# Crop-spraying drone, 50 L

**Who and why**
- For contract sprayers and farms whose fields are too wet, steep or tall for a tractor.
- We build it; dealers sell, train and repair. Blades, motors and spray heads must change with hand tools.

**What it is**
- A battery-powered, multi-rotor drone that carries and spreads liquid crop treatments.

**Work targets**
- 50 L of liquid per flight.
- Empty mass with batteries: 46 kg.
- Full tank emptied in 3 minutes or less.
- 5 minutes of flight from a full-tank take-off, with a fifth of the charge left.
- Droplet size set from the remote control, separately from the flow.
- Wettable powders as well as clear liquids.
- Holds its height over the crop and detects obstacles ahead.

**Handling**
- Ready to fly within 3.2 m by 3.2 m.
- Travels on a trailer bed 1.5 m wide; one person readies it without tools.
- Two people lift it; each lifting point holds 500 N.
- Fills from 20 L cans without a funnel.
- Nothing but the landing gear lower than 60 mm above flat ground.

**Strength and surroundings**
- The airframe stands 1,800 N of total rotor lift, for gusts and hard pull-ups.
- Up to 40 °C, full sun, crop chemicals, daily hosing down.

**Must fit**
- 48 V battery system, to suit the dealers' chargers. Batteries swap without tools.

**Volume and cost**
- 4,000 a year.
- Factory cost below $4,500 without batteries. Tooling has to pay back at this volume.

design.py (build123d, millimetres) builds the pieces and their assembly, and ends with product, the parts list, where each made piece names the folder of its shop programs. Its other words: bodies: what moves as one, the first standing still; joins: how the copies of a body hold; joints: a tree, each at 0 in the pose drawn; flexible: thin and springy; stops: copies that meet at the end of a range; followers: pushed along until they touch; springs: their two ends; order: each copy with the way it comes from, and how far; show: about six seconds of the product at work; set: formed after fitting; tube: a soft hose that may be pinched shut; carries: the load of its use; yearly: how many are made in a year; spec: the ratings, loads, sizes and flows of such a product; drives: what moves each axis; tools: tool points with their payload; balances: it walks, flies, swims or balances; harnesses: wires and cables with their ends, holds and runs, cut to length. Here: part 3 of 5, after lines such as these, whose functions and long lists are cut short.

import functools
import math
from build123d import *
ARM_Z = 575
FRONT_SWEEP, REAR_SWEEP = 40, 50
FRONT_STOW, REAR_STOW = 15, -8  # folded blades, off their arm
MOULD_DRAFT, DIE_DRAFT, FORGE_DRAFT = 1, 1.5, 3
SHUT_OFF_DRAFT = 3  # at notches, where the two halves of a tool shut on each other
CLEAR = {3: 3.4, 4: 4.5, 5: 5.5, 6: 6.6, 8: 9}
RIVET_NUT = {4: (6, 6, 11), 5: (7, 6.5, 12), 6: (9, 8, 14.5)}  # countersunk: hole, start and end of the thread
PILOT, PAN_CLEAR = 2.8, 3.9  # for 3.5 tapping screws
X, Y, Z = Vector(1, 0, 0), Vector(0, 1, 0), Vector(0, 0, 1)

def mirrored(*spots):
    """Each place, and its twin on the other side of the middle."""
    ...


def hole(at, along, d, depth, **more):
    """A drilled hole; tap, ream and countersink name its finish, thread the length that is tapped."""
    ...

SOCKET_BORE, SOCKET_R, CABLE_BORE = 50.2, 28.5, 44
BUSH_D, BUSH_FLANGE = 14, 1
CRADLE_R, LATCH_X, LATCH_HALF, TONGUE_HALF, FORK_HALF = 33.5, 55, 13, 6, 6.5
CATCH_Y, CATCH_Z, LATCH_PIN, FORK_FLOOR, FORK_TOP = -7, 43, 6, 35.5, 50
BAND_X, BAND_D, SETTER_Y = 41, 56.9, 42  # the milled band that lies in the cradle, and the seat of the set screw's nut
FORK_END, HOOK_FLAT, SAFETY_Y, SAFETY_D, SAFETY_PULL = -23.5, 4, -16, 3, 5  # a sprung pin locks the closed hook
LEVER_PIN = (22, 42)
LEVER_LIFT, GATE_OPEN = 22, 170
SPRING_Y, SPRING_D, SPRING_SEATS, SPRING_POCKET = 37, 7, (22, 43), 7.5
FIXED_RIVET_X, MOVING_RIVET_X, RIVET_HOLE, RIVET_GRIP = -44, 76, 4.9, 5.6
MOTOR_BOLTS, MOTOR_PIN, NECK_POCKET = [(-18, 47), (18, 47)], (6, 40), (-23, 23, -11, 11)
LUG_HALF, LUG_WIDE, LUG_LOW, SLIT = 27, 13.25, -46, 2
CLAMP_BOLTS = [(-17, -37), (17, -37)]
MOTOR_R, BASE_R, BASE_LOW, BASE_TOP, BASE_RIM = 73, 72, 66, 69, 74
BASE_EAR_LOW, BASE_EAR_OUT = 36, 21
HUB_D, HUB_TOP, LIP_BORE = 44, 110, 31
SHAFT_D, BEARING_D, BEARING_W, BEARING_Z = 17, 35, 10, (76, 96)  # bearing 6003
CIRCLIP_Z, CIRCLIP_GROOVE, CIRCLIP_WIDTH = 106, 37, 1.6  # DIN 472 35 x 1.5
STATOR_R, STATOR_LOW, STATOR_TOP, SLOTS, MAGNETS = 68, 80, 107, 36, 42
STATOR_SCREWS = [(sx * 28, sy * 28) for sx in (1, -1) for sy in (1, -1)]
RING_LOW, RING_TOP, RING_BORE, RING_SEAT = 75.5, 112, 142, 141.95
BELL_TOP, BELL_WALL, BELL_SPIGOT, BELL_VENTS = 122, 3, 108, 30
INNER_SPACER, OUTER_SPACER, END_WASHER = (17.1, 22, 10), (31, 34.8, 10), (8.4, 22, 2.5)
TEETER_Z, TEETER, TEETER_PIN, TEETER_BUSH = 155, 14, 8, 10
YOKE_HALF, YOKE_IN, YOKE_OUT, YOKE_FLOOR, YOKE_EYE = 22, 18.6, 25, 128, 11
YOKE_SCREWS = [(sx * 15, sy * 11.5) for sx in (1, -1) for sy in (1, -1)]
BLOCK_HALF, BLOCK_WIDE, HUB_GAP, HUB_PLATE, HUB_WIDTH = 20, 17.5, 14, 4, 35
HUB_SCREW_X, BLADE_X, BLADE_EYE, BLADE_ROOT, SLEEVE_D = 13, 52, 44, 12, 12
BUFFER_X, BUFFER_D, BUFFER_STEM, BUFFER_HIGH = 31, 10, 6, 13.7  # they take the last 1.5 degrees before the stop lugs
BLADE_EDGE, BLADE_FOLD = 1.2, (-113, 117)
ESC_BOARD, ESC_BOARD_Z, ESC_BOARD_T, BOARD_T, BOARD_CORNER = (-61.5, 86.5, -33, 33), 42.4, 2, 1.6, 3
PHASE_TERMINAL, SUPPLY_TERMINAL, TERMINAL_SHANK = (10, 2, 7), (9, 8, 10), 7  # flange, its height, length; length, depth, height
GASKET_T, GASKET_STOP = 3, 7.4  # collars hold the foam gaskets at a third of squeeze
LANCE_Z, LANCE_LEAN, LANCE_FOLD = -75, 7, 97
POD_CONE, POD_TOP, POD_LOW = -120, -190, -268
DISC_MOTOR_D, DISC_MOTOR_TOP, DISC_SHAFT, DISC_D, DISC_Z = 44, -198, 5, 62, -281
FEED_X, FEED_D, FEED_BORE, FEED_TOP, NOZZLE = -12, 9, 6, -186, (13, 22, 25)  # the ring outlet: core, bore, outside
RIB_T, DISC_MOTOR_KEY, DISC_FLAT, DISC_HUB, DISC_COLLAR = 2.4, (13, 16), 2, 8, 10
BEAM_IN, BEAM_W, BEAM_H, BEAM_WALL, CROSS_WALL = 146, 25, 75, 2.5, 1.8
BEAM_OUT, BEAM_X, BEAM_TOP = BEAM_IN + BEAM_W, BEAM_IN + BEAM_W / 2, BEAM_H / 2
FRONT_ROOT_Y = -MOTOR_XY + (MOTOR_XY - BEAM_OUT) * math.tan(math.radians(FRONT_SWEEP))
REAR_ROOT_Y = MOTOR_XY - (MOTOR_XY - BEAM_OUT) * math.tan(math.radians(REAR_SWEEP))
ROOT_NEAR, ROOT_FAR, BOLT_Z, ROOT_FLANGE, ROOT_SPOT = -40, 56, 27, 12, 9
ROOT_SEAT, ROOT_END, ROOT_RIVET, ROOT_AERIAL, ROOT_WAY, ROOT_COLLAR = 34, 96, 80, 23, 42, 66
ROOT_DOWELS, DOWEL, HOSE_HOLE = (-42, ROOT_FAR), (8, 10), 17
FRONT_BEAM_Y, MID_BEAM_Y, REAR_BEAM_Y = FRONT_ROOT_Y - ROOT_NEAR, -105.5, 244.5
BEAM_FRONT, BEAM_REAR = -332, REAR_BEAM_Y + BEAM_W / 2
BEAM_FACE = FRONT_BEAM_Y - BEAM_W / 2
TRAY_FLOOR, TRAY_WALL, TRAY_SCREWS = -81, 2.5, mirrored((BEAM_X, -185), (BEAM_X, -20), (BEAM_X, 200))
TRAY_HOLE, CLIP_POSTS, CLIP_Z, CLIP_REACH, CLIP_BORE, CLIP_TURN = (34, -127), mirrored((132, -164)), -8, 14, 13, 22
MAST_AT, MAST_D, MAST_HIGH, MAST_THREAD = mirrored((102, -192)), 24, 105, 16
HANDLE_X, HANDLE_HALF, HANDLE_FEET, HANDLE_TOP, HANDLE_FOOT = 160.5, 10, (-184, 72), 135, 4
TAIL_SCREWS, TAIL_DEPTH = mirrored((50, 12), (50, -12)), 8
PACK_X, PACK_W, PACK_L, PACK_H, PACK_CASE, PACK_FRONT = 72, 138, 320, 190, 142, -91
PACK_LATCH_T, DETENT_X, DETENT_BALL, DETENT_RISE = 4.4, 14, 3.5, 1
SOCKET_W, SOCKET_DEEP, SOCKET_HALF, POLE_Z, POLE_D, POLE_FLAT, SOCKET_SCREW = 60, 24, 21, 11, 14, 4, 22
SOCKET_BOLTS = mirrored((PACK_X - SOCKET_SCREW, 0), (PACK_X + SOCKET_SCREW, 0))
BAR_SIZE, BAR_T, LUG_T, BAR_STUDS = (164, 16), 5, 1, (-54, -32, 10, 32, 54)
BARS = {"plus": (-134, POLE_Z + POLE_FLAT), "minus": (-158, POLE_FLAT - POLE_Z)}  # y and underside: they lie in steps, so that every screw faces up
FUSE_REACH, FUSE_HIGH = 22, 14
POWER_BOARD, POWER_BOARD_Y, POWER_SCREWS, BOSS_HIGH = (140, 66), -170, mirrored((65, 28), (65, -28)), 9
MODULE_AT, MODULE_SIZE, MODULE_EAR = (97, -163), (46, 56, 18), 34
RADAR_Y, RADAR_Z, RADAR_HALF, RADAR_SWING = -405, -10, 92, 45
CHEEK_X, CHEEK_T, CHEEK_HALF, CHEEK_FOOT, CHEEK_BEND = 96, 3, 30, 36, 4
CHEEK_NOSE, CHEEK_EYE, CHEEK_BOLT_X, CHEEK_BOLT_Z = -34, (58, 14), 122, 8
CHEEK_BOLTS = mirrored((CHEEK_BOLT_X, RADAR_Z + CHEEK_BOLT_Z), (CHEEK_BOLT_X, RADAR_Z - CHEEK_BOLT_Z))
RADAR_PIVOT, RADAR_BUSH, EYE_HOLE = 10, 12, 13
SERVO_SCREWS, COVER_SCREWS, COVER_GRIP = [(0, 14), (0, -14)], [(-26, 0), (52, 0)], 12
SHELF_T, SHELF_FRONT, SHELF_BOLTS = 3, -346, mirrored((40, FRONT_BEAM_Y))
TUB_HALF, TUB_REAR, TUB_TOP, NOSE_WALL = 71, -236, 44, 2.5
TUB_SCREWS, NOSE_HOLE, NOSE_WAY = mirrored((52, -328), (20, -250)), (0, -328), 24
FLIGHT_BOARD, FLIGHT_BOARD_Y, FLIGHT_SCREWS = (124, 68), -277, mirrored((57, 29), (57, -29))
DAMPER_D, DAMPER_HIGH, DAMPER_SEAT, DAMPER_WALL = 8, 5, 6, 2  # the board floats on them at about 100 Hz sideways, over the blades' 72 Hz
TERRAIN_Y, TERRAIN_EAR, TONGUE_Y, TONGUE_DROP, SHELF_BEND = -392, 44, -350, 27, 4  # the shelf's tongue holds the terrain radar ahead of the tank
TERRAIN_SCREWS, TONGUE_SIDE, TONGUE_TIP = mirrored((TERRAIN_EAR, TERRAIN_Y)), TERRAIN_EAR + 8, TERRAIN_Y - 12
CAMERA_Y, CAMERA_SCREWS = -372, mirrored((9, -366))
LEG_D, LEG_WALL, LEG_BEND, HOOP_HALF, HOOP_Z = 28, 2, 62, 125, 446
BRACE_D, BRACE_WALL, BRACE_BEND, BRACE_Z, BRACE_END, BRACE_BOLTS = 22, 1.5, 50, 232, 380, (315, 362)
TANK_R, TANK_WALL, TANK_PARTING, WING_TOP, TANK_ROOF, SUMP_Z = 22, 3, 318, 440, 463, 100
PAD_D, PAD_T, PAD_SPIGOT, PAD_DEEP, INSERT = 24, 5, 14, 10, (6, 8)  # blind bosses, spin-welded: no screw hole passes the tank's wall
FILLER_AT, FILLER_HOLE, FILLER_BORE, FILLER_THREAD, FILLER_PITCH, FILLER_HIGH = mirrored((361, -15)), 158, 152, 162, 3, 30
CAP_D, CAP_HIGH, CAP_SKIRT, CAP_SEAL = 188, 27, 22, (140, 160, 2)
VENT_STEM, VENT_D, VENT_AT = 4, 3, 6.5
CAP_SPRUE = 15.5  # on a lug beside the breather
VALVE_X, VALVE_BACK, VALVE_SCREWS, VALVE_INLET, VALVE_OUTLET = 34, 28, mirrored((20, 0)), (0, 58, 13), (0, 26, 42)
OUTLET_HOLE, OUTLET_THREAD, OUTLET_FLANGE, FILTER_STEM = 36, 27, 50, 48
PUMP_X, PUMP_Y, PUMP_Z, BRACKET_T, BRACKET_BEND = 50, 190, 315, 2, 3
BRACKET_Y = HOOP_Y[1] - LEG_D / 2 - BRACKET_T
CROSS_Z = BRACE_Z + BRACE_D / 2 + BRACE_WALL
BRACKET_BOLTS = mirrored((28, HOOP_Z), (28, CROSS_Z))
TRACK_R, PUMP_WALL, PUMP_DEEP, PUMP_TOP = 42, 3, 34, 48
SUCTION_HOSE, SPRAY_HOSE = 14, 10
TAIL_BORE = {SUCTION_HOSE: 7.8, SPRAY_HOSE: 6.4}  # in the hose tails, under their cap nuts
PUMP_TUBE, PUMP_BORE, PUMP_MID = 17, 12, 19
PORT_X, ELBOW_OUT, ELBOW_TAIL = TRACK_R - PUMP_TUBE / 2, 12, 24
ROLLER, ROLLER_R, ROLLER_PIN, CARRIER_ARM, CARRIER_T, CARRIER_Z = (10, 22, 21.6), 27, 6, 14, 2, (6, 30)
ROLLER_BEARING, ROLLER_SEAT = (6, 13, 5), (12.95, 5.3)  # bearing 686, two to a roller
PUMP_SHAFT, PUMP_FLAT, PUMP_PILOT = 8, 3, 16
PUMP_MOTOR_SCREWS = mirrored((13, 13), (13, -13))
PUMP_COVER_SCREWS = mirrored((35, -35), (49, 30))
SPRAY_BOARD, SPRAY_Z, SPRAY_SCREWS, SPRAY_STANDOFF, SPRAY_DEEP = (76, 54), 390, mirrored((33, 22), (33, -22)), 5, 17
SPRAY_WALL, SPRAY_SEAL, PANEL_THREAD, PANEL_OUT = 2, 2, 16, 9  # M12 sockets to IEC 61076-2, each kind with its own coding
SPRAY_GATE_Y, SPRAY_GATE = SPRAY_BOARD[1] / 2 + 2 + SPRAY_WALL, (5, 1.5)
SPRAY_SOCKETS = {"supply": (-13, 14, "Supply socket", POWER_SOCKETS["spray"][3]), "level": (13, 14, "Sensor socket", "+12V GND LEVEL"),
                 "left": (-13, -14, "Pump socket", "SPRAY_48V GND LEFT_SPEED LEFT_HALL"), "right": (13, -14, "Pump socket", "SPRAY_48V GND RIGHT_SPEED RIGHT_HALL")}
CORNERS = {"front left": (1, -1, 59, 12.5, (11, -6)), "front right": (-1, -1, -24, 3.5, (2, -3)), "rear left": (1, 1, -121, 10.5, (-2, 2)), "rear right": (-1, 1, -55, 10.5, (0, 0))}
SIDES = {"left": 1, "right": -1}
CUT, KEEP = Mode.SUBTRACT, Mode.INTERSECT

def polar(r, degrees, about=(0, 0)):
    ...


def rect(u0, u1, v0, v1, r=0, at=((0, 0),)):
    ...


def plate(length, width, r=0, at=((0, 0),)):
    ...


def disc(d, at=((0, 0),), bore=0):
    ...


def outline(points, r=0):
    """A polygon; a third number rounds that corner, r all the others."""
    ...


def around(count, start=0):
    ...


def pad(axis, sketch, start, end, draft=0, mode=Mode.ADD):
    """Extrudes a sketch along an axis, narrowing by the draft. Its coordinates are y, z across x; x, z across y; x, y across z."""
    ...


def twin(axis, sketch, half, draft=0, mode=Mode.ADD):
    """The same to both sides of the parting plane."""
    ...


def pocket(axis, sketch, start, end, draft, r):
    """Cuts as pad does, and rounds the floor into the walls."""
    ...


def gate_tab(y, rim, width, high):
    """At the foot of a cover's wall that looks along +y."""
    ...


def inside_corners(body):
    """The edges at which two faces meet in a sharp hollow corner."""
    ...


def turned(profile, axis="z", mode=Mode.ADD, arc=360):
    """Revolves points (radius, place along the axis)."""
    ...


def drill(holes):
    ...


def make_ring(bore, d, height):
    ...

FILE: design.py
def make_cap(machined=True):
    """z = 0 is the underside of its top."""
    r, crest = CAP_D / 2, FILLER_THREAD / 2
    with BuildPart() as cap:
        turned([(VENT_STEM / 2, 3), (r - 1.6, 3, 4), (r - 1, 3 - CAP_HIGH), (r - 3.4, 3 - CAP_HIGH), (r - 4, 0, 1.5), (crest + 3.4, 0), (crest + 3, -CAP_SKIRT), (crest - 1.7, -CAP_SKIRT), (crest - 2, 0), (VENT_STEM / 2, 0)])
        pad("z", rect(r - 3, r + 1, -2, 2, at=around(12, 15)), 3 - CAP_HIGH, -2, MOULD_DRAFT)
        pad("z", disc(26, bore=21), 3, 6)
        pad("z", rect(11.5, CAP_SPRUE + 1.7, -1.7, 1.7, 1), 3, 6, MOULD_DRAFT)
        pad("z", disc(VENT_D, [polar(VENT_AT, 60 * k) for k in range(6)]), 0, 3, mode=CUT)
        if machined:
            pad("z", disc(FILLER_THREAD), -CAP_SKIRT, -2.5, mode=CUT)
            pad("z", disc(FILLER_THREAD - 1.082 * FILLER_PITCH), -CAP_SKIRT, -0.2, mode=CUT)
    return cap.part


OUTLET_PROFILE = [(OUTLET_HOLE / 2 - 0.5, TANK_WALL + 0.5), (OUTLET_HOLE / 2, TANK_WALL), (OUTLET_HOLE / 2, 0), (OUTLET_FLANGE / 2, 0), (OUTLET_FLANGE / 2, -6)]


def make_outlet_boss():
    with BuildPart() as boss:
        turned([(OUTLET_THREAD / 2, TANK_WALL + 0.5), *OUTLET_PROFILE, (OUTLET_THREAD / 2, -6)])
    return boss.part


PAD_PROFILE = [(PAD_SPIGOT / 2 - 0.5, -PAD_DEEP), (PAD_SPIGOT / 2, 0.5 - PAD_DEEP), (PAD_SPIGOT / 2, 0), (PAD_D / 2, 0), (PAD_D / 2, PAD_T)]
PAD_HOLE = hole((0, 0, PAD_T), -Z, INSERT[0], 10)


def make_tank_boss():
    with BuildPart() as boss:
        turned([(0, -PAD_DEEP), *PAD_PROFILE, (0, PAD_T)])
        drill([PAD_HOLE])
    return boss.part


# ================================================================ pumps
BRACKET_WEB, BRACKET_EAR, BRACKET_TIP = (CROSS_Z - 12, HOOP_Z + 12), 30, 27
PORT_FLOOR = PUMP_MID - 7.3
BRACKET_FLAT = PUMP_X - BRACKET_T - BRACKET_BEND - 3


def make_pump_bracket():
    t, r, y = BRACKET_T, BRACKET_BEND, BRACKET_Y
    with BuildPart() as bracket:
        corners = [(PUMP_X, y, r + t), (PUMP_X, PUMP_Y + BRACKET_TIP, 0), (PUMP_X - t, PUMP_Y + BRACKET_TIP, 0), (PUMP_X - t, y + t, r)]
        pad("z", outline([(s * a, b, c) for s in (1, -1) for a, b, c in corners[::s]]), PUMP_Z - BRACKET_EAR, PUMP_Z + BRACKET_EAR)
        fillet(bracket.edges().filter_by(Axis.X).group_by(Axis.Y)[-1], 20)
        pad("y", rect(-BRACKET_FLAT, BRACKET_FLAT, *BRACKET_WEB, 6), y, y + t)
        pad("y", disc(CLEAR[5], BRACKET_BOLTS), y, y + t, mode=CUT)
        pad("y", disc(PAN_CLEAR, [(a, b + SPRAY_Z) for a, b in SPRAY_SCREWS]), y, y + t, mode=CUT)
        twin("x", rect(-PUMP_PILOT / 2 - 0.2, 40, -PUMP_PILOT / 2 - 0.2, PUMP_PILOT / 2 + 0.2, PUMP_PILOT / 2, [(PUMP_Y, PUMP_Z)]), PUMP_X, mode=CUT)
        twin("x", disc(CLEAR[4], [(a + PUMP_Y, b + PUMP_Z) for a, b in PUMP_MOTOR_SCREWS]), PUMP_X, mode=CUT)
    return bracket.part


def pump_outline(r, top):
    with BuildSketch() as sketch:
        Circle(r)
        add(outline([(-r, 0), (r, 0), (r, top, 2), (-r, top, 2)]))
    return sketch.sketch


def pump_ports():
    with BuildPart() as ports:
        pad("z", plate(16.3, 10, at=mirrored((PORT_X, PUMP_TOP - 2))), PUMP_DEEP, PORT_FLOOR, SHUT_OFF_DRAFT)
    return ports.part

def make_pump_housing():
    w = PUMP_WALL
    with BuildPart() as housing:
        pad("z", pump_outline(TRACK_R + w + 0.3, PUMP_TOP), PUMP_DEEP, 0, 0.6)
        pad("z", disc(10, PUMP_COVER_SCREWS), PUMP_DEEP, PUMP_DEEP - 10, 0.6)
        pocket("z", pump_outline(TRACK_R + 0.2, PUMP_TOP - w), PUMP_DEEP, w, 0.6, w / 2)
        pad("z", disc(15), w, CARRIER_Z[0] - 0.1, MOULD_DRAFT)
        pad("z", disc(PUMP_SHAFT + 1), 0, CARRIER_Z[0], MOULD_DRAFT, CUT)
        pad("z", disc(CLEAR[4], PUMP_MOTOR_SCREWS), 0, w, mode=CUT)
        pad("z", disc(PILOT + 0.1, PUMP_COVER_SCREWS), PUMP_DEEP - 10, PUMP_DEEP, 0.6, CUT)
        add(pump_ports(), mode=CUT)
    return housing.part


def make_pump_cover():
    with BuildPart() as cover:
        pad("z", pump_outline(TRACK_R + PUMP_WALL + 0.3, PUMP_TOP), 0, PUMP_WALL, MOULD_DRAFT)
        pad("z", disc(10, PUMP_COVER_SCREWS), 0, PUMP_WALL, MOULD_DRAFT)
        pad("z", rect(6, TRACK_R - 2, -0.9, 0.9, at=around(6, 30)), PUMP_WALL, PUMP_WALL + 2.5, 2)
        pad("z", disc(15), PUMP_WALL, PUMP_WALL + 4, MOULD_DRAFT)
        pad("z", disc(15), 0, CARRIER_Z[1] + CARRIER_T + 0.1 - PUMP_DEEP, MOULD_DRAFT)
        pad("z", plate(15.3, 2.6, at=mirrored((PORT_X, PUMP_TOP - 1.6))), 0, PUMP_MID + 7.25 - PUMP_DEEP, MOULD_DRAFT)
        pad("z", disc(PAN_CLEAR, PUMP_COVER_SCREWS), 0, PUMP_WALL, mode=CUT)
        pad("z", disc(PUMP_SHAFT + 0.2), -3, PUMP_WALL + 1.5, mode=CUT)
    return cover.part


ROLLER_AT = [polar(ROLLER_R, 270 + 120 * k) for k in range(3)]
CARRIER_HOLES = [hole((*at, CARRIER_T), -Z, ROLLER_PIN - 0.02, 6, ream=True) for at in ROLLER_AT]


def flatted(d, flat):
    with BuildSketch() as sketch:
        Circle(d / 2)
        add(rect(flat, d, -d, d), mode=CUT)
    return sketch.sketch


def make_carrier(machined=True):
    """The hose is wound in between its three arms, as the rotor is turned by hand."""
    with BuildPart() as carrier:
        pad("z", rect(0, ROLLER_R + CARRIER_ARM / 2, -CARRIER_ARM / 2, CARRIER_ARM / 2, 6, around(3, 270)), 0, CARRIER_T)
        pad("z", disc(22), 0, CARRIER_T)
        pad("z", flatted(PUMP_SHAFT + 0.04, PUMP_FLAT + 0.02), 0, CARRIER_T, mode=CUT)
        if machined:
            drill(CARRIER_HOLES)
    return carrier.part


def make_roller():
    seat, deep = ROLLER_SEAT
    with BuildPart() as roller:
        add(make_ring(*ROLLER))
        for z in (0, ROLLER[2] - deep):
            pad("z", disc(seat), z, z + deep, mode=CUT)
    return roller.part


def spray_plan(out):
    return plate(SPRAY_BOARD[0] + 2 * out, SPRAY_BOARD[1] + 2 * out, 2 + out)


def make_spray_gasket():
    """Closed-cell foam, drawn at its free thickness."""
    with BuildPart() as gasket:
        pad("z", spray_plan(4.5), 0, GASKET_T)
        pad("z", spray_plan(0.5), 0, GASKET_T, mode=CUT)
    return gasket.part


def make_spray_base():
    with BuildPart() as base:
        pad("z", spray_plan(4.5), 0, SPRAY_WALL, MOULD_DRAFT)
        pad("z", disc(7.5, SPRAY_SCREWS), SPRAY_WALL, SPRAY_STANDOFF, MOULD_DRAFT)
        pad("z", disc(PAN_CLEAR + 0.2, SPRAY_SCREWS), SPRAY_STANDOFF, 0, MOULD_DRAFT, CUT)
    return base.part


def make_spray_cover():
    rim, roof = SPRAY_WALL + SPRAY_SEAL, SPRAY_DEEP - SPRAY_WALL
    with BuildPart() as cover:
        pad("z", spray_plan(2 + SPRAY_WALL), rim, SPRAY_DEEP, MOULD_DRAFT)
        fillet(cover.faces().sort_by(Axis.Z)[-1].edges(), 2)
        pad("z", spray_plan(2), rim, roof, MOULD_DRAFT, CUT)
        pad("z", disc(7.2, SPRAY_SCREWS), roof, SPRAY_STANDOFF + BOARD_T, MOULD_DRAFT)
        fillet(inside_corners(cover), SPRAY_WALL / 2)
        gate_tab(SPRAY_GATE_Y, rim, *SPRAY_GATE)
        pad("z", disc(PILOT + 0.2, SPRAY_SCREWS), 0, SPRAY_DEEP - 1.6, 0.6, CUT)
        pad("z", disc(PANEL_THREAD + 0.3, [spot[:2] for spot in SPRAY_SOCKETS.values()]), roof, SPRAY_DEEP, mode=CUT)
    return cover.part


# ================================================================ bought parts
CAP_HEAD = {3: 5.5, 4: 7, 5: 8.5, 6: 10}  # ISO 4762
BUTTON_HEAD = {3: 5.7, 4: 7.6, 5: 9.5, 6: 10.5, 8: 14}  # ISO 7380
LOCK_NUT = {5: (8, 4.7, 6.2), 6: (10, 5.2, 7), 8: (13, 6.8, 9.2), 10: (16, 8.4, 11.4)}  # ISO 7040


def hexagon(across):
    with BuildSketch() as sketch:
        RegularPolygon(across / 2, 6, major_radius=False)
    return sketch.sketch


def make_cap_screw(d, length):
    with BuildPart() as screw:
        turned([(0, -length), (d / 2, -length), (d / 2, 0), (CAP_HEAD[d] / 2, 0), (CAP_HEAD[d] / 2, d, 0.1 * d), (0, d)])
        pad("z", hexagon(0.8 * d), 0.45 * d, d, mode=CUT)
    return screw.part


def make_button_screw(d, length):
    r, high = BUTTON_HEAD[d] / 2, 0.55 * d
    with BuildPart() as screw:
        turned([(0, -length), (d / 2, -length), (d / 2, 0), (r, 0), (r, 0.15 * high), (0.6 * r, high, 0.3 * d), (0, high)])
        pad("z", hexagon(0.62 * d), 0.4 * high, high, mode=CUT)
    return screw.part


def make_tapping_screw(length):
    with BuildPart() as screw:
        turned([(0, -length), (0.35, -length), (1.75, 2.8 - length), (1.75, 0), (3.3, 0), (3.3, 2.9, 1.4), (0, 2.9)])
        pad("z", plate(3.4, 0.8, at=around(4)[:2]), 1.4, 2.9, mode=CUT)
    return screw.part


def make_shoulder_screw(d, length, thread, thread_length, head, head_high):
    """Head and thread to ISO 7379."""
    with BuildPart() as screw:
        r, end = d / 2 - 0.02, -length - thread_length
        turned([(0, end), (thread / 2, end), (thread / 2, -length), (r, -length), (r, 0), (head / 2, 0), (head / 2, head_high, 0.8), (0, head_high)])
        pad("z", hexagon(d / 2), head_high / 2, head_high, mode=CUT)
    return screw.part


def make_nut(d, across, high, collar=0):
    with BuildPart() as nut:
        pad("z", hexagon(across), 0, high)
        if collar:
            pad("z", disc(0.94 * across), high, collar, 20)
        pad("z", disc(d), 0, collar or high, mode=CUT)
    return nut.part


def make_pin(d, length):
    with BuildPart() as pin:
        pad("z", disc(d), 0, length)
        chamfer(pin.edges().filter_by(GeomType.CIRCLE), 0.1 * d)
    return pin.part


def make_bush(bore, length, flange):
    with BuildPart() as bush:
        pad("z", disc(flange), 0, BUSH_FLANGE)
        pad("z", disc(bore + 2), -length + BUSH_FLANGE, 0)
        twin("z", disc(bore + 0.05), length, mode=CUT)
    return bush.part


def make_rivet_nut(size):
    """The collar that folds out behind the wall is left out"""
    d, start, end = RIVET_NUT[size]
    r, neck = size / 2, size / 2 + 0.3
    with BuildPart() as nut:
        turned([(r, -end), (d / 2, -end), (d / 2, -1), (d / 2 + 1, 0), (neck, 0), (neck, -start), (r, -start)])
    return nut.part


def make_blind_rivet():
    """ISO 15977 4.8 x 10, as set; body and mandrel are one piece"""
    back = -RIVET_GRIP
    with BuildPart() as rivet:
        turned([(0, back - 4), (2.6, back - 4), (3.4, back - 1.6), (2.4, back), (2.4, 0), (4.75, 0), (4.75, 0.7), (1.5, 1.8), (1.5, 0.6), (0, 0.6)])
    return rivet.part


def make_vent_valve():
    """An umbrella that lets air into the tank"""
    r = VENT_STEM / 2
    with BuildPart() as valve:
        turned([(0, -2), (3, -2), (10, -0.6), (10, 0), (r, 0), (r, 3), (r + 0.6, 3.6), (r - 0.6, 5.8), (0, 5.8)])
    return valve.part


def make_disc_spring():
    """DIN 2093 C 12.5, drawn unloaded."""
    with BuildPart() as spring:
        turned([(6.25, 0), (6.25, 0.35), (3.1, 0.8), (3.1, 0.45)])
    return spring.part


def make_circlip():
    with BuildPart() as clip:
        pad("z", disc(CIRCLIP_GROOVE, bore=30.2), 0, 1.5)
        pad("z", rect(0, 20, -3, 3), 0, 1.5, mode=CUT)
    return clip.part


def make_buffer():
    with BuildPart() as buffer:
        stem = BUFFER_STEM / 2
        turned([(0, -6), (stem - 0.6, -6), (stem + 0.5, -BELL_WALL - 0.6), (stem, -BELL_WALL), (stem, 0), (BUFFER_D / 2 + 0.4, 0), (BUFFER_D / 2, BUFFER_HIGH), (2, BUFFER_HIGH), (1.7, 3), (0, 3)])
    return buffer.part


def make_stator():
    with BuildPart() as stator:
        pad("z", disc(2 * STATOR_R, bore=2 * STATOR_R - 3), STATOR_LOW, STATOR_TOP)
        turned([(HUB_D / 2 + 1.2, STATOR_LOW), (52, STATOR_LOW), (52, STATOR_TOP), (46, STATOR_TOP), (46, STATOR_LOW + 10), (HUB_D / 2 + 4, STATOR_LOW + 10), (HUB_D / 2 + 4, STATOR_TOP), (HUB_D / 2, STATOR_TOP),
                (HUB_D / 2, STATOR_LOW + 2.5), (HUB_D / 2 + 1.2, STATOR_LOW + 1.5)])
        with BuildPart(mode=Mode.PRIVATE) as coil:
            pad("x", rect(-4, 4, STATOR_LOW - 4, STATOR_TOP + 4, 3), 51, STATOR_R - 1.3)
        add([turn * coil.part for turn in around(SLOTS, 5)])
        pad("z", disc(5, STATOR_SCREWS), STATOR_LOW, STATOR_LOW + 10, mode=CUT)
    return stator.part


def make_magnet_ring():
    with BuildPart() as ring:
        pad("z", disc(2 * MOTOR_R, bore=RING_BORE), RING_LOW, RING_TOP)
        pad("z", rect(STATOR_R + 0.6, RING_BORE / 2 + 0.2, -4, 4, at=around(MAGNETS)), STATOR_LOW, STATOR_TOP)
    return ring.part


def make_paddle_aerial():
    with BuildPart() as aerial:
        pad("y", outline([(-25, -29, 4), (-25, -118, 24), (25, -118, 24), (25, -29, 4)]), LUG_WIDE, LUG_WIDE + 6)
        pad("y", rect(-23, 23, -116, -52, 22), LUG_WIDE + 6, LUG_WIDE + 10, 30)
        pad("y", rect(-9, 9, -96, -72, 5), LUG_WIDE, 0, 3)
        pad("y", disc(CLEAR[6], CLAMP_BOLTS), 0, 30, mode=CUT)
        pad("y", disc(10, [(0, -65)]), 0, 30, mode=CUT)
    return aerial.part


def make_mast_aerial():
    with BuildPart() as mast:
        turned([(0, -11), (MAST_THREAD / 2, -11), (MAST_THREAD / 2, 0), (14, 0), (14, 5), (14.6, 5), (14.6, 9, 0.8), (13.5, 9), (13.5, 15, 0.8), (MAST_D / 2 + 0.5, 15), (MAST_D / 2 - 0.5, MAST_HIGH, 4), (0, MAST_HIGH)])
    return mast.part


def make_disc_motor():
    """The liquid cools the winding and the driver on its way from the tail to the ring outlet"""
    r, low, (core, bore, nose) = DISC_MOTOR_D / 2, POD_LOW + 3.3, NOZZLE
    with BuildPart() as motor:
        turned([(3.1, POD_LOW - 2), (bore / 2, POD_LOW - 2), (bore / 2, POD_LOW - 6.5), (nose / 2, POD_LOW - 6.5), (nose / 2, low), (r, low), (r, DISC_MOTOR_TOP), (0, DISC_MOTOR_TOP), (0, low + 20), (3.1, low + 20)])
        pad("z", plate(*DISC_MOTOR_KEY, 5), DISC_MOTOR_TOP, DISC_MOTOR_TOP + 4)
        pad("z", disc(FEED_D, [(FEED_X, 0)]), DISC_MOTOR_TOP, FEED_TOP)
        pad("z", disc(FEED_BORE, [(FEED_X, 0)]), low + 4, FEED_TOP, mode=CUT)
        pad("z", disc(DISC_MOTOR_D - 10, bore=core), low + 2, low + 8, mode=CUT)
        pad("z", disc(bore, bore=core), POD_LOW - 3, low + 4, mode=CUT)
    return motor.part


def make_disc_shaft():
    with BuildPart() as shaft:
        pad("z", disc(6), DISC_Z + DISC_HUB, POD_LOW + 23.3)
        pad("z", disc(DISC_COLLAR), DISC_Z + DISC_HUB, DISC_Z + DISC_HUB + 2)
        pad("z", flatted(DISC_SHAFT, DISC_FLAT), DISC_Z + DISC_HUB, DISC_Z - 7.5)
    return shaft.part


def make_phase_terminal():
    """z = 0 is the top of the board."""
    flange, high, length = PHASE_TERMINAL
    with BuildPart() as bush:
        turned([(2.5, high), (flange / 2, high), (flange / 2, 0), (TERMINAL_SHANK / 2, 0), (TERMINAL_SHANK / 2, high - length), (2.5, high - length)])
    return bush.part


def make_supply_terminal():
    """z = 0 is the underside of the board; the lug lies on the +y face."""
    length, deep, high = SUPPLY_TERMINAL
    with BuildPart() as block:
        pad("z", plate(length, deep), 0, -high)
        pad("z", disc(TERMINAL_SHANK), 0, ESC_BOARD_T)
        twin("y", disc(5, [(0, 4 - high)]), deep, mode=CUT)
    return block.part


def make_fuse_block():
    """Its tab is bolted to the bar; the fused terminal is on top."""
    with BuildPart() as block:
        pad("z", rect(-7, 7, -FUSE_REACH, 7, 3), 0, LUG_T)
        pad("z", plate(20, 20, 3, [(0, -FUSE_REACH)]), 0, FUSE_HIGH)
        pad("z", disc(CLEAR[5]), 0, LUG_T, mode=CUT)
        pad("z", disc(5, [(0, -FUSE_REACH)]), FUSE_HIGH - 9, FUSE_HIGH, mode=CUT)
    return block.part


def make_panel_socket(male=False):
    """z = 0 is the top of the board; its shoulder seals under the cover. Its solder tails are left out"""
    shoulder = SPRAY_DEEP - SPRAY_WALL - SPRAY_STANDOFF - BOARD_T
    mouth = shoulder + SPRAY_WALL + PANEL_OUT
    with BuildPart() as socket:
        pad("z", disc(12), 0, shoulder - 3)
        pad("z", disc(20), shoulder - 3, shoulder)
        pad("z", disc(PANEL_THREAD, bore=12), shoulder, mouth)
        pad("z", disc(1, [polar(2.5, 45 + 90 * k) for k in range(4)]) if male else disc(8), shoulder, mouth - 0.3)
    return socket.part


def make_set_screw(d, length):
    with BuildPart() as screw:
        turned([(0, -length), (d / 2 - 1.25, -length), (d / 2, 1.25 - length), (d / 2, 0), (0, 0)])
        pad("z", hexagon(d / 2), -d / 2, 0, mode=CUT)
    return screw.part


def make_insert():
    with BuildPart() as insert:
        pad("z", disc(INSERT[0], bore=5), 0, -INSERT[1])
    return insert.part


def make_safety_body():
    """z = 0 is the inner face of the fork's ear."""
    with BuildPart() as body:
        pad("z", disc(6), 0, 7.5)
        pad("z", hexagon(8), 7.5, 11.5)
        pad("z", disc(SAFETY_D + 0.05), 0, 11.5, mode=CUT)
    return body.part


def make_safety_pin():
    r, tip = SAFETY_D / 2, -SAFETY_PULL
    with BuildPart() as pin:
        turned([(0, tip), (r - 0.4, tip), (r, tip + 0.6), (r, 11.5), (4, 11.5), (4, 17), (7, 19), (7, 23, 2), (0, 23)])
    return pin.part


def make_ball_plunger():
    with BuildPart() as plunger:
        pad("z", disc(6), -14, 0)
        pad("z", disc(DETENT_BALL + 0.05), -11, 0, mode=CUT)
    return plunger.part


def make_plunger_ball():
    with BuildPart() as ball:
        with Locations((0, 0, DETENT_RISE - DETENT_BALL / 2)):
            Sphere(DETENT_BALL / 2)
    return ball.part


def make_tray_grommet():
    w = TRAY_WALL
    with BuildPart() as grommet:
        turned([(2.7, 2), (10.5, 2, 1), (10.5, 0), (8, 0), (8, -w), (9.5, -w), (7.5, -w - 2), (2.7, -w - 2)])
    return grommet.part


def make_breather():
    with BuildPart() as cap:
        turned([(9, 0), (10.3, 0), (10.6, 0.5), (10.6, 3), (13, 3), (12, 15, 3), (0, 15), (0, 13), (9, 13)])
        twin("x", disc(3, [(0, 6)]), 14, mode=CUT)
    return cap.part


def make_flatted_shaft(d, flat, inside, shoulder, end):
    with BuildPart() as shaft:
        pad("z", disc(d), inside, shoulder)
        pad("z", flatted(d, flat), shoulder, end)
    return shaft.part


def make_pack():
    """z = 0 is its underside, y = 0 its front."""
    half, ledge = PACK_W / 2, BEAM_TOP - TRAY_FLOOR - 0.1
    with BuildPart() as pack:
        pad("z", rect(-half, half, 0, PACK_L, 10), 0, PACK_CASE)
        chamfer(pack.faces().sort_by(Axis.Z)[-1].edges(), 8)
        chamfer(pack.faces().sort_by(Axis.Z)[0].edges(), 3)
        pad("z", rect(-half, half, PACK_L - 32, PACK_L), ledge, PACK_CASE, mode=CUT)
        twin("x", outline([(70, PACK_CASE), (100, PACK_H, 14), (200, PACK_H, 14), (230, PACK_CASE), (208, PACK_CASE), (190, PACK_H - 16, 6), (110, PACK_H - 16, 6), (92, PACK_CASE)]), 11)
        pad("z", plate(34, 6, 2, mirrored(*((38, 50 + 22 * k) for k in range(10)))), PACK_CASE - 3, PACK_CASE, mode=CUT)
        pad("z", plate(SOCKET_W + 1, 2 * SOCKET_DEEP + 6), 0, SOCKET_HALF - TRAY_FLOOR + 1, mode=CUT)
        pad("z", rect(-2, 2, 2, 18, at=mirrored((14, 0))), SOCKET_HALF - TRAY_FLOOR - 22, SOCKET_HALF - TRAY_FLOOR + 2)
    return pack.part


POLE_SCREWS = [(0, y - MID_BEAM_Y - BEAM_W / 2, z) for y, z in BARS.values()]


def make_pack_socket():
    """Its contacts lie deep in two slots, out of a finger's reach while the other pack is in."""
    with BuildPart() as socket:
        pad("y", plate(SOCKET_W, 2 * SOCKET_HALF, 3), 0, SOCKET_DEEP)
        pad("z", rect(-2.1, 2.1, 3.8, 20.2, at=mirrored((14, 0))), SOCKET_HALF - 24, SOCKET_HALF, mode=CUT)
        for _, y, z in POLE_SCREWS:
            pad("y", disc(POLE_D, [(0, z - POLE_FLAT)]), 0, y - 8)
            pad("z", plate(POLE_D, 18, at=[(0, y)]), z, z + 4, mode=CUT)
            pad("z", disc(6, [(0, y)]), z, z - 12, mode=CUT)
        pad("y", disc(CLEAR[4], mirrored((SOCKET_SCREW, 0))), 0, SOCKET_DEEP, mode=CUT)
    return socket.part


def make_module(size, ear, sockets=(), ports=()):
    with BuildPart() as module:
        pad("z", plate(*size[:2], 5), 0, size[2])
        chamfer(module.faces().sort_by(Axis.Z)[-1].edges(), 2)
        pad("z", plate(size[0] - 12, 2 * ear + 10, 4), 0, 3)
        pad("z", disc(PAN_CLEAR, [(0, ear), (0, -ear)]), 0, 3, mode=CUT)
        if sockets:
            pad("z", disc(6.3, sockets), size[2], size[2] + 4)  # SMA
            pad("z", plate(5.4, 8.2, at=ports), size[2], size[2] + 4)  # JST GH
            pad("z", plate(4.3, 6.3, at=ports), size[2] + 1, size[2] + 4, mode=CUT)
    return module.part


def make_cable_clip():
    centre = [(CLIP_REACH, CLIP_BORE / 2 + 1.2)]
    with BuildPart() as clip:
        pad("z", rect(-4.5, 4.5, -4.5, CLIP_REACH), 0, 2)
        twin("x", disc(CLIP_BORE + 2.2, centre), 4.5)
        twin("x", disc(CLIP_BORE, centre), 4.5, mode=CUT)
        pad("z", disc(PAN_CLEAR), 0, 2, mode=CUT)
    return clip.part


def make_cable_bush(d, length):
    """Its gripping ribs are left out"""
    r = d / 2
    with BuildPart() as bush:
        turned([(r - 0.6, -1, 0.5), (r + 1.5, -1), (r + 1.5, 0), (r, 0), (r, length), (r - 0.6, length)])
    return bush.part


def make_beam_plug():
    """Its gripping ribs are left out"""
    with BuildPart() as plug:
        pad("y", plate(BEAM_W, BEAM_H, 2), 0, -4, 20)
        pad("y", plate(BEAM_W - 2 * BEAM_WALL, BEAM_H - 2 * BEAM_WALL, 2), 0, 10)
        pad("y", plate(BEAM_W - 2 * BEAM_WALL - 4, BEAM_H - 2 * BEAM_WALL - 4, 1), 0, 10, mode=CUT)
    return plug.part


def make_brace_plug():
    """Its gripping ribs are left out"""
    r, bore = BRACE_D / 2 - 0.2, BRACE_D / 2 - BRACE_WALL
    with BuildPart() as plug:
        turned([(0, 0), (bore - 1.5, 0), (bore - 1.5, -10), (bore, -10), (bore, 0), (r, 0), (r, 3, 2), (0, 3)])
    return plug.part


def make_radar():
    with BuildPart() as radar:
        twin("x", rect(-38, 30, -47, 47, 27), RADAR_HALF)
        fillet(radar.faces().filter_by(Axis.X).edges(), 5)
        pad("x", disc(RADAR_PIVOT), RADAR_HALF, CHEEK_X + 8)
        pad("x", disc(18), RADAR_HALF, CHEEK_X - BUSH_FLANGE - 0.2)
        pad("x", flatted(RADAR_PIVOT, 4), -RADAR_HALF, 14 - RADAR_HALF, mode=CUT)
    return radar.part


def make_servo():
    with BuildPart() as servo:
        pad("z", rect(-16, 40, -19, 19, 5), 0, 36)
        pad("z", disc(RADAR_PIVOT + 0.1), 0, 12, mode=CUT)
        pad("z", disc(3, SERVO_SCREWS), 0, 7, mode=CUT)
    return servo.part


def make_camera():
    with BuildPart() as camera:
        pad("y", rect(-17, 17, 0, 24, 3), -10, 14)
        pad("y", disc(18, [(0, 12)]), -10, -18, 8)
        pad("y", disc(11, [(0, 12)]), -18, -17, mode=CUT)
        pad("z", disc(3, [(x, y - CAMERA_Y) for x, y in CAMERA_SCREWS]), 0, 7, mode=CUT)
    return camera.part


def make_level_sensor():
    with BuildPart() as sensor:
        turned([(0, -9.5), (OUTLET_THREAD / 2, -9.5), (OUTLET_THREAD / 2, 0), (19, 0), (19, 13, 3), (0, 13)])
    return sensor.part


def make_suction_filter():
    tails = mirrored((11, -11))
    with BuildPart() as strainer:
        turned([(0, -22), (23, -22, 4), (23, 0), (OUTLET_THREAD / 2, 0), (OUTLET_THREAD / 2, 9.5), (11, 9.5), (11, FILTER_STEM, 3), (0, FILTER_STEM)])
        pad("y", disc(14, tails), 10, 25)
        pad("y", disc(SUCTION_HOSE + 4, tails), 25, 36)
        pad("z", disc(18), -18, FILTER_STEM - 3, mode=CUT)
        pad("z", disc(36), -18, -4, mode=CUT)
        pad("y", disc(TAIL_BORE[SUCTION_HOSE], tails), 0, 36, mode=CUT)
        twin("x", plate(8, 8, at=[(0, 15 + 12 * k) for k in range(3)]), 12, mode=CUT)
    return strainer.part


def make_check_valve():
    with BuildPart() as valve:
        pad("z", plate(28, 80, 8), 0, 26)
        chamfer(valve.faces().sort_by(Axis.Z)[-1].edges(), 3)
        pad("z", plate(52, 14, 5), 0, 4)
        pad("z", disc(CLEAR[5], VALVE_SCREWS), 0, 4, mode=CUT)
        for d, mode in ((SUCTION_HOSE + 4, Mode.ADD), (TAIL_BORE[SUCTION_HOSE], CUT)):
            pad("y", disc(d, [(0, VALVE_INLET[2])]), VALVE_OUTLET[1] + 5, VALVE_INLET[1], mode=mode)
            pad("z", disc(d, [VALVE_OUTLET[:2]]), VALVE_INLET[2] + 5, VALVE_OUTLET[2], mode=mode)
        pad("z", plate(14, 14, at=[VALVE_OUTLET[:2]]), 6, 20, mode=CUT)
    return valve.part


def make_pump_motor():
    with BuildPart() as motor:
        turned([(0, -47), (24, -47, 2), (24, -BRACKET_T), (PUMP_PILOT / 2, -BRACKET_T), (PUMP_PILOT / 2, -0.2), (PUMP_SHAFT / 2 + 0.05, -0.2), (PUMP_SHAFT / 2 + 0.05, -20), (0, -20)])
        pad("z", disc(4, PUMP_MOTOR_SCREWS), -BRACKET_T, -10, mode=CUT)
    return motor.part


def make_pump_tube():
    """The rollers squeeze its two walls by a sixth; it is drawn round"""
    with BuildPart() as tube:
        with BuildLine() as path:
            Line((PORT_X, PUMP_TOP - 7), (PORT_X, 0))
            CenterArc((0, 0), PORT_X, 0, -180)
            Line((-PORT_X, 0), (-PORT_X, PUMP_TOP - 7))
        with BuildSketch(Plane((PORT_X, PUMP_TOP - 7, 0), z_dir=-Y)):
            Circle(PUMP_TUBE / 2)
            Circle(PUMP_BORE / 2, mode=CUT)
        sweep(path=path.wire())
    return tube.part


def make_elbow(hose):
    """z = 0 is the outside of the pump's wall."""
    with BuildPart() as elbow:
        turned([(4.8, -16), (5.6, -16), (6.8, -12), (6.3, -12), (6.3, -7), (8.2, -7), (8.2, -4.4), (7.25, -4.4), (7.25, 0.1), (10, 0.1), (10, 2.5), (8, 2.5), (8, ELBOW_OUT + 8, 3), (0, ELBOW_OUT + 8), (0, ELBOW_OUT + 5.5), (4.8, ELBOW_OUT + 5.5)])
        pad("x", disc(12, [(0, ELBOW_OUT)]), 5, ELBOW_TAIL)
        pad("x", disc(hose + 4, [(0, ELBOW_OUT)]), ELBOW_TAIL - 11, ELBOW_TAIL)
        pad("x", disc(TAIL_BORE[hose], [(0, ELBOW_OUT)]), 0, ELBOW_TAIL, mode=CUT)
    return elbow.part


# ================================================================ places and order of assembly
# Every machine screw without a lock nut has a thread-locking patch, which the joins leave out
# Bolts across the round leg tubes work in shear, and are only drawn to 1.5 N m.
PLACES, BODIES = {}, {"frame": []}
JOINS, JOINTS, STOPS, FOLLOWERS, SPRINGS, DRIVES = [], [], [], [], [], []
BODY = Pos(0, 0, ARM_Z)
MOBILE_AT = mirrored(polar(ROOT_AERIAL, REAR_SWEEP, (BEAM_OUT, REAR_ROOT_Y)))


def facing(at, way, x=None):
    return Plane(at, x_dir=x, z_dir=way).location


class Group:
    """A sub-assembly: it places copies in a frame, on a body, and notes the way each one comes in."""

    def __init__(self, name, frame=Location(), body="frame", steps=None):
        self.name, self.frame, self.body, self.steps = name, frame, body, [] if steps is None else steps

    def at(self, frame=Location(), body=None):
        return Group(self.name, self.frame * frame, body or self.body, self.steps)

    def aside(self, name, frame=Location(), body=None):
        return Group(name, self.frame * frame, body or self.body)

    def within(self, other):
        return Group(other.name, self.frame, self.body, other.steps)

    def point(self, *p):
        return [round(v, 3) for v in (self.frame * Pos(*p)).position]

    def way(self, v):
        return [round(c, 6) for c in (self.frame * Pos(v)).position - self.frame.position]

    def place(self, piece, at=Location(), body=None):
        PLACES.setdefault(piece, []).append(self.frame * at)
        name = f"{piece}-{len(PLACES[piece])}"
        BODIES.setdefault(body or self.body, []).append(name)
        return name

    def step(self, names, way=Z, travel=80):
        self.steps.append({"put": names, "from": self.way(way), "travel": travel} if self.steps else {"put": names})
        return names

    def put(self, piece, at=Location(), way=Z, travel=80, **joins):
        name = self.step([self.place(piece, at)], way, travel)[0]
        JOINS.extend([name, other, how] for how, other in joins.items())
        return name

    def screws(self, piece, points, way, travel=None):
        """Screws or nuts that come in along their axes."""
        length = piece.rpartition("x")[2]
        return self.step([self.place(piece, facing(p, way)) for p in points], way, travel or (float(length) + 2 if length[0].isdigit() else 16))

    def unit(self, fixed, moving, body, at=Location(), way=Z, travel=80):
        return self.step([self.place(fixed, at), self.place(moving, at, body)], way, travel)

    def fit(self, group, way=Z, travel=100):
        first = not self.steps
        self.steps.append({"group": group.name, "steps": group.steps})
        self.steps.append({"put": ["@" + group.name]} | ({} if first else {"from": self.way(way), "travel": travel}))

    def by_way_of(self, *moves):
        """The last step takes several moves, given from its place outward."""
        self.steps[-1] = {"put": self.steps[-1]["put"], "path": [self.way(move) for move in moves]}

    def hinge(self, moves, at, axis, **more):
        JOINTS.append({"name": moves, "type": "hinge", "on": self.body, "moves": moves, "at": self.point(*at), "axis": self.way(axis), **more})


def stop(joint, at, *between):
    STOPS.append({"joint": joint, "at": at, "between": between})


def drive(joint, by, rated, peak, rpm):
    DRIVES.append({"joint": joint, "by": by, "rated": rated, "peak": peak, "speed": 6 * rpm})


def level(spots, z):
    return [(x, y, z) for x, y in spots]


def tube_rivets(group, x, tube):
    for s in (1, -1):
        group.put("Blind rivet", facing((x, 0, s * SOCKET_R), s * Z), s * Z, 15, stake=tube)


def rivet_nuts(group, piece, points, way, wall):
    JOINS.extend([nut, wall, "crimp"] for nut in group.screws(piece, points, way, 20))


def stud(pole, x):
    y, z = BARS[pole]
    return Vector(x, y, z + BAR_T)


BOARD_STUDS = {"plus": stud("plus", BAR_STUDS[2]) + Vector(0, -FUSE_REACH, FUSE_HIGH), "minus": stud("minus", -BAR_STUDS[2])}


def centre_frame(main):
    frame, at = main.at(BODY), {}
    bolts = lambda x, *ys: [(x, y, s * BOLT_Z) for y in ys for s in (1, -1)]
    for name, side in SIDES.items():
        half = frame.aside(f"{name} side frame")
        at[name] = half.put(f"{name.capitalize()} side beam")
        for piece, y, end, screws in (("Front root", FRONT_ROOT_Y, -1, (ROOT_FAR,)), (f"Rear {name} root", REAR_ROOT_Y, 1, (ROOT_NEAR, ROOT_FAR))):
            root = half.aside(f"{piece.split()[0].lower()} {name} root with dowels", facing((side * BEAM_OUT, y, 0), side * end * Z, side * X))
            forging = root.put(piece)
            JOINS.extend([pin, forging, "press"] for pin in root.step([root.place("Pin 8x10", facing((-BEAM_WALL, u, 0), X)) for u in ROOT_DOWELS], -X, 15))
            half.fit(root, side * X)
            half.screws("Button screw M6x35", bolts(side * BEAM_IN, *(y + end * u for u in screws)), -side * X)
        half.put("Cable bush 17", Pos(*MOBILE_AT[side < 0], -BEAM_TOP), -Z, 25, press=forging)
        rivet_nuts(half, "Rivet nut M6", [(side * HANDLE_X, y, BEAM_TOP) for y in HANDLE_FEET], Z, at[name])
        rivet_nuts(half, "Rivet nut M5", [(x, y, -BEAM_TOP) for x, y in TRAY_SCREWS if x * side > 0], -Z, at[name])
        half.put("Beam plug", Pos(side * BEAM_X, BEAM_FRONT, 0), -Y, 20, press=at[name])
        frame.fit(half, side * X)
        if side > 0:
            for piece, y in (("Front beam", FRONT_BEAM_Y), ("Middle beam", MID_BEAM_Y), ("Rear beam", REAR_BEAM_Y)):
                frame.put(piece, Pos(0, y, 0), -X)
        frame.screws("Screw M6x45", bolts(side * BEAM_OUT, MID_BEAM_Y, REAR_BEAM_Y), side * X)
        frame.screws("Screw M6x50", bolts(side * (BEAM_OUT + ROOT_SPOT), FRONT_BEAM_Y), side * X)
    rivet_nuts(frame, "Rivet nut M5", [(x, BEAM_FACE, z) for x, z in CHEEK_BOLTS], -Y, "Front beam-1")
    rivet_nuts(frame, "Rivet nut M4", [(x, MID_BEAM_Y + BEAM_W / 2, z) for x, z in SOCKET_BOLTS], Y, "Middle beam-1")
    rivet_nuts(frame, "Rivet nut M4", [(x, BEAM_REAR, z) for x, z in TAIL_SCREWS], Y, "Rear beam-1")
    frame.put("Long cable bush 24", facing((0, FRONT_BEAM_Y + BEAM_W / 2, 0), -Y), Y, 30, press="Front beam-1")
    for side in SIDES.values():
        frame.put("Pack socket", Pos(side * PACK_X, MID_BEAM_Y + BEAM_W / 2, 0), Y, 90)
    frame.screws("Button screw M4x35", [(x, MID_BEAM_Y + BEAM_W / 2 + SOCKET_DEEP, z) for x, z in SOCKET_BOLTS], Y)
    for turn, (y, z) in zip((0, 180), BARS.values()):
        frame.put("Bus bar", Pos(0, y, z) * Rot(0, 0, turn))
        frame.screws("Button screw M6x16", mirrored((PACK_X, y, z + BAR_T)), Z)
    frame.put("Fuse block", Pos(stud("plus", BAR_STUDS[2])))
    frame.screws("Terminal screw", [stud("plus", BAR_STUDS[2]) + LUG_T * Z], Z, 12)
    tray, top = frame.aside("belly tray"), TRAY_FLOOR + BOSS_HIGH
    pan = tray.put("Belly tray")
    tray.put("Tray grommet", Pos(*TRAY_HOLE, TRAY_FLOOR), snap=pan)
    tray.put("Distribution board", Pos(0, POWER_BOARD_Y, top))
    tray.screws("Tapping screw 3.5x9.5", [(x, y + POWER_BOARD_Y, top + BOARD_T) for x, y in POWER_SCREWS], Z)
    for piece, (x, y) in zip(("Radio", "Positioning receiver"), mirrored(MODULE_AT)):
        tray.put(piece, Pos(x, y, top))
        tray.screws("Tapping screw 3.5x9.5", [(x, y + s * MODULE_EAR, top + 3) for s in (1, -1)], Z)
    for side, at in zip((1, -1), CLIP_POSTS):
        tray.put("Cable clip", Pos(*at, CLIP_Z) * Rot(0, 0, side * CLIP_TURN))
        tray.put("Cable clip", Pos(*at, CLIP_Z + 2) * Rot(0, 0, 180 - side * CLIP_TURN))
    tray.screws("Tapping screw 3.5x13", level(CLIP_POSTS, CLIP_Z + 4), Z)
    frame.fit(tray, -Z)
    frame.screws("Button screw M5x16", level(TRAY_SCREWS, -BEAM_TOP - 3), -Z)

def nose(main):
    frame, floor = main.at(BODY), NOSE_WALL - BEAM_TOP
    box, top = frame.aside("flight box"), floor + DAMPER_SEAT
    tub = box.put("Nose tub")
    box.put("Camera", Pos(0, CAMERA_Y, TUB_TOP))
    box.screws("Button screw M3x8", level(CAMERA_SCREWS, TUB_TOP - NOSE_WALL), -Z)
    shelf = box.put("Nose shelf", Pos(0, 0, -BEAM_TOP - SHELF_T), -Z)
    box.put("Cable bush 24", Pos(*NOSE_HOLE, -BEAM_TOP - SHELF_T), -Z, 15, press=shelf)
    box.screws("Tapping screw 3.5x13", level(TUB_SCREWS, -BEAM_TOP - SHELF_T), -Z)
    tongue = -BEAM_TOP - SHELF_T - TONGUE_DROP
    box.put("Terrain radar", facing((0, TERRAIN_Y, tongue), -Z, Y), -Z)
    box.screws("Button screw M3x8", level(TERRAIN_SCREWS, tongue - 3), -Z)
    dampers = [box.put("Damper", Pos(x, y + FLIGHT_BOARD_Y, top), snap=tub) for x, y in FLIGHT_SCREWS]
    board = box.put("Flight controller", Pos(0, FLIGHT_BOARD_Y, top + DAMPER_HIGH))
    JOINS.extend([board, damper, "snap"] for damper in dampers)
    frame.fit(box, -Y)
    frame.screws("Button screw M5x10", level(SHELF_BOLTS, -BEAM_TOP - SHELF_T), -Z)
    fork = frame.aside("radar fork")
    fork.at(body="radar").put("Radar", Pos(0, RADAR_Y, RADAR_Z))
    for name, side in SIDES.items():
        cheek = fork.aside(f"{name} cheek", facing((side * CHEEK_X, RADAR_Y, RADAR_Z), side * X, Y))
        sheet = cheek.put("Cheek")
        cheek.put("Bush 10x4", facing((0, 0, 0), -Z), -Z, 10, press=sheet)
        cheek.put("Cable bush 13", Pos(*CHEEK_EYE), -Z, 10, press=sheet)
        if side < 0:
            drive("radar", cheek.unit("Servo case", "Servo output", "radar", Pos(0, 0, CHEEK_T)), 1, 2, 30)
            cheek.screws("Button screw M3x8", level(SERVO_SCREWS, 0), -Z)
        cheek.put("Pivot cover" if side > 0 else "Servo cover", Pos(0, 0, CHEEK_T))
        cheek.screws("Tapping screw 3.5x13", level(COVER_SCREWS, 0), -Z)
        fork.fit(cheek, side * X, 40)
    frame.fit(fork, -Y, 220)
    frame.screws("Button screw M5x16", [(x, BEAM_FACE - CHEEK_T, z) for x, z in CHEEK_BOLTS], -Y)
    frame.hinge("radar", (0, RADAR_Y, RADAR_Z), X, range=[-RADAR_SWING, RADAR_SWING])


def motor(arm, name):
    rotor = f"{name} rotor"
    unit = arm.aside(f"{name} motor")
    base = unit.put("Motor base")
    lower = unit.unit("Bearing outer ring", "Bearing inner ring", rotor, Pos(0, 0, BEARING_Z[0]))
    unit.put("Outer spacer", Pos(0, 0, BEARING_Z[0] + BEARING_W))
    unit.at(body=rotor).put("Inner spacer", Pos(0, 0, BEARING_Z[0] + BEARING_W))
    upper = unit.unit("Bearing outer ring", "Bearing inner ring", rotor, Pos(0, 0, BEARING_Z[1]))
    JOINS.extend([ring, base, "press"] for ring in (lower[0], upper[0]))
    unit.put("Circlip", Pos(0, 0, CIRCLIP_Z), travel=20, snap=base)
    stator = unit.put("Stator")
    unit.screws("Button screw M5x22", level(STATOR_SCREWS, BASE_LOW), -Z)
    bell = unit.aside(f"{name} bell", body=rotor)
    casting = bell.put("Bell", spin(name))
    ring = bell.put("Magnet ring", spin(name), -Z, glue=casting)
    bell.put("Motor shaft", press=casting)
    unit.fit(bell, Z)
    unit.at(body=rotor).put("End washer", Pos(0, 0, BEARING_Z[0] - END_WASHER[2]), -Z)
    unit.at(body=rotor).screws("Button screw M8x16", [(0, 0, BEARING_Z[0] - END_WASHER[2])], -Z)
    arm.fit(unit, Z)
    arm.screws("Motor pin", [(x, BASE_EAR_OUT, z) for x, z in MOTOR_BOLTS], Y, 55)
    arm.screws("Lock nut M5", [(x, -BASE_EAR_OUT, z) for x, z in MOTOR_BOLTS], -Y)
    arm.hinge(rotor, (0, 0, BELL_TOP), Z)
    drive(rotor, [stator, ring], 18, 30, 2150)
    return casting, stator


def heading(name):
    side, end = CORNERS[name][:2]
    sweep = FRONT_SWEEP if end < 0 else REAR_SWEEP
    return end * (sweep if side > 0 else 180 - sweep)


def spin(name):
    return Rot(0, 0, CORNERS[name][2] - heading(name))


def propeller(arm, name, bell):
    side, end, _, teeter, lags = CORNERS[name]
    rotor, hub_body = arm.at(spin(name), f"{name} rotor"), f"{name} teeter"
    rotor.put("Yoke")
    rotor.screws("Button screw M6x16", level(YOKE_SCREWS, YOKE_FLOOR), Z)
    for s in (1, -1):
        rotor.put("Teeter buffer", Pos(s * BUFFER_X, 0, BELL_TOP), snap=bell)
    hub, half = rotor.aside(f"{name} propeller", Pos(0, 0, TEETER_Z) * Rot(0, -teeter, 0), hub_body), HUB_GAP / 2
    block = hub.put("Teeter block")
    for s in (1, -1):
        hub.put("Bush 8x10", facing((0, s * BLOCK_WIDE, 0), s * Y), s * Y, 20, press=block)
    lower = hub.put("Hub plate", Pos(0, 0, -half - HUB_PLATE), -Z)
    for k, lag in enumerate(lags):
        root, body = hub.at(Rot(0, 0, 180 * k) * Pos(BLADE_X, 0, 0)), f"{name} blade {k + 1}"
        root.put("Blade sleeve", Pos(0, 0, -half))
        root.put("Thrust washer", Pos(0, 0, -half))
        blade = root.at(Rot(0, 0, lag), body).put("Anticlockwise blade" if side * end < 0 else "Clockwise blade")
        washer = root.put("Thrust washer", Pos(0, 0, BLADE_ROOT / 2))
        root.hinge(body, (0, 0, 0), Z, range=[limit - lag for limit in (BLADE_FOLD if side * end < 0 else (-BLADE_FOLD[1], -BLADE_FOLD[0]))], holds_by=[washer, blade])
    hub.put("Hub plate", Pos(0, 0, half))
    for screw, nut, x, up in (("Button screw M5x30", "Lock nut M5", HUB_SCREW_X, 1), ("Button screw M8x35", "Lock nut M8", BLADE_X, -1)):
        hub.screws(screw, mirrored((x, 0, up * (half + HUB_PLATE))), up * Z)
        hub.screws(nut, mirrored((x, 0, -up * (half + HUB_PLATE))), -up * Z)
    rotor.fit(hub, Z)
    rotor.screws("Teeter pin", [(0, YOKE_OUT, TEETER_Z)], Y, 65)
    rotor.screws("Lock nut M6", [(0, -YOKE_OUT, TEETER_Z)], -Y)
    rotor.hinge(hub_body, (0, 0, TEETER_Z), -Y, range=[-TEETER - teeter, TEETER - teeter], holds_by="load")
    for at in (-TEETER - teeter, TEETER - teeter):
        stop(hub_body, at, lower, bell)


def fold_lock(hinge, name, hand, fixed):
    gate_body, lever_body = f"{name} gate", f"{name} lever"
    ring = hinge.at(Pos(LATCH_X, 0, 0) * Rot(0, 0 if hand > 0 else 180, 0))
    pin_at = lambda y, z: facing((-LATCH_HALF, y, z), X)
    catch = ring.put("Pin 6x26", pin_at(CATCH_Y, CATCH_Z), hand * X, 35, press=fixed)
    gate = ring.aside(f"{name} lock", body=gate_body)
    band = gate.put("Gate")
    liners = [gate.put("Gate liner", Rot(0, turn, 0), -Y, glue=band) for turn in (0, 180)]
    spring = gate.put("Lever spring", Pos(0, SPRING_Y, SPRING_SEATS[0]))
    ring.fit(gate, Y, 60)
    ring.put("Pin 6x26", pin_at(CATCH_Y, -CATCH_Z), hand * X, 35, press=fixed)
    lever = ring.at(body=lever_body).put("Lock lever")
    ring.at(body=lever_body).put("Pin 6x26", pin_at(*LEVER_PIN), hand * X, 35, press=lever)
    ring.at(body=gate_body).screws("Set screw M8x20", [(0, BAND_D / 2 + 20, 0)], Y)
    ring.at(body=gate_body).screws("Thin nut M8", [(0, SETTER_Y, 0)], Y)
    seat = (hand * FORK_HALF, SAFETY_Y, CATCH_Z)
    safety = ring.unit("Safety catch", "Safety pin", f"{name} safety", facing(seat, hand * X), hand * X, 20)
    ring.hinge(f"{name} safety", seat, hand * X, type="slide", range=[0, SAFETY_PULL], holds_by=safety)
    ring.hinge(gate_body, (0, CATCH_Y, -CATCH_Z), -X, range=[0, GATE_OPEN], after={lever_body: LEVER_LIFT}, holds_by=[lever, catch])
    gate.hinge(lever_body, (0, *LEVER_PIN), -X, range=[0, LEVER_LIFT], after={f"{name} safety": SAFETY_PULL})
    stop(lever_body, 0, lever, catch)
    SPRINGS.append({"copy": spring, "from": [gate_body, ring.point(0, SPRING_Y, SPRING_SEATS[0])], "to": [lever_body, ring.point(0, SPRING_Y, SPRING_SEATS[1])]})
    return liners[0]


def stowed(name):
    """Both blades, and the lance, lie back along the arm."""
    side, end, start, teeter, lags = CORNERS[name]
    across = (270 + heading(name) - start) % 360 - 180 + side * (FRONT_STOW if end < 0 else REAR_STOW)
    pose = {"teeter": -teeter, "rotor": across, "blade 1": 90 - lags[0], "blade 2": -90 - lags[1]} | ({"lance": LANCE_FOLD} if end > 0 else {})
    return {f"{name} {joint}": value for joint, value in pose.items()}
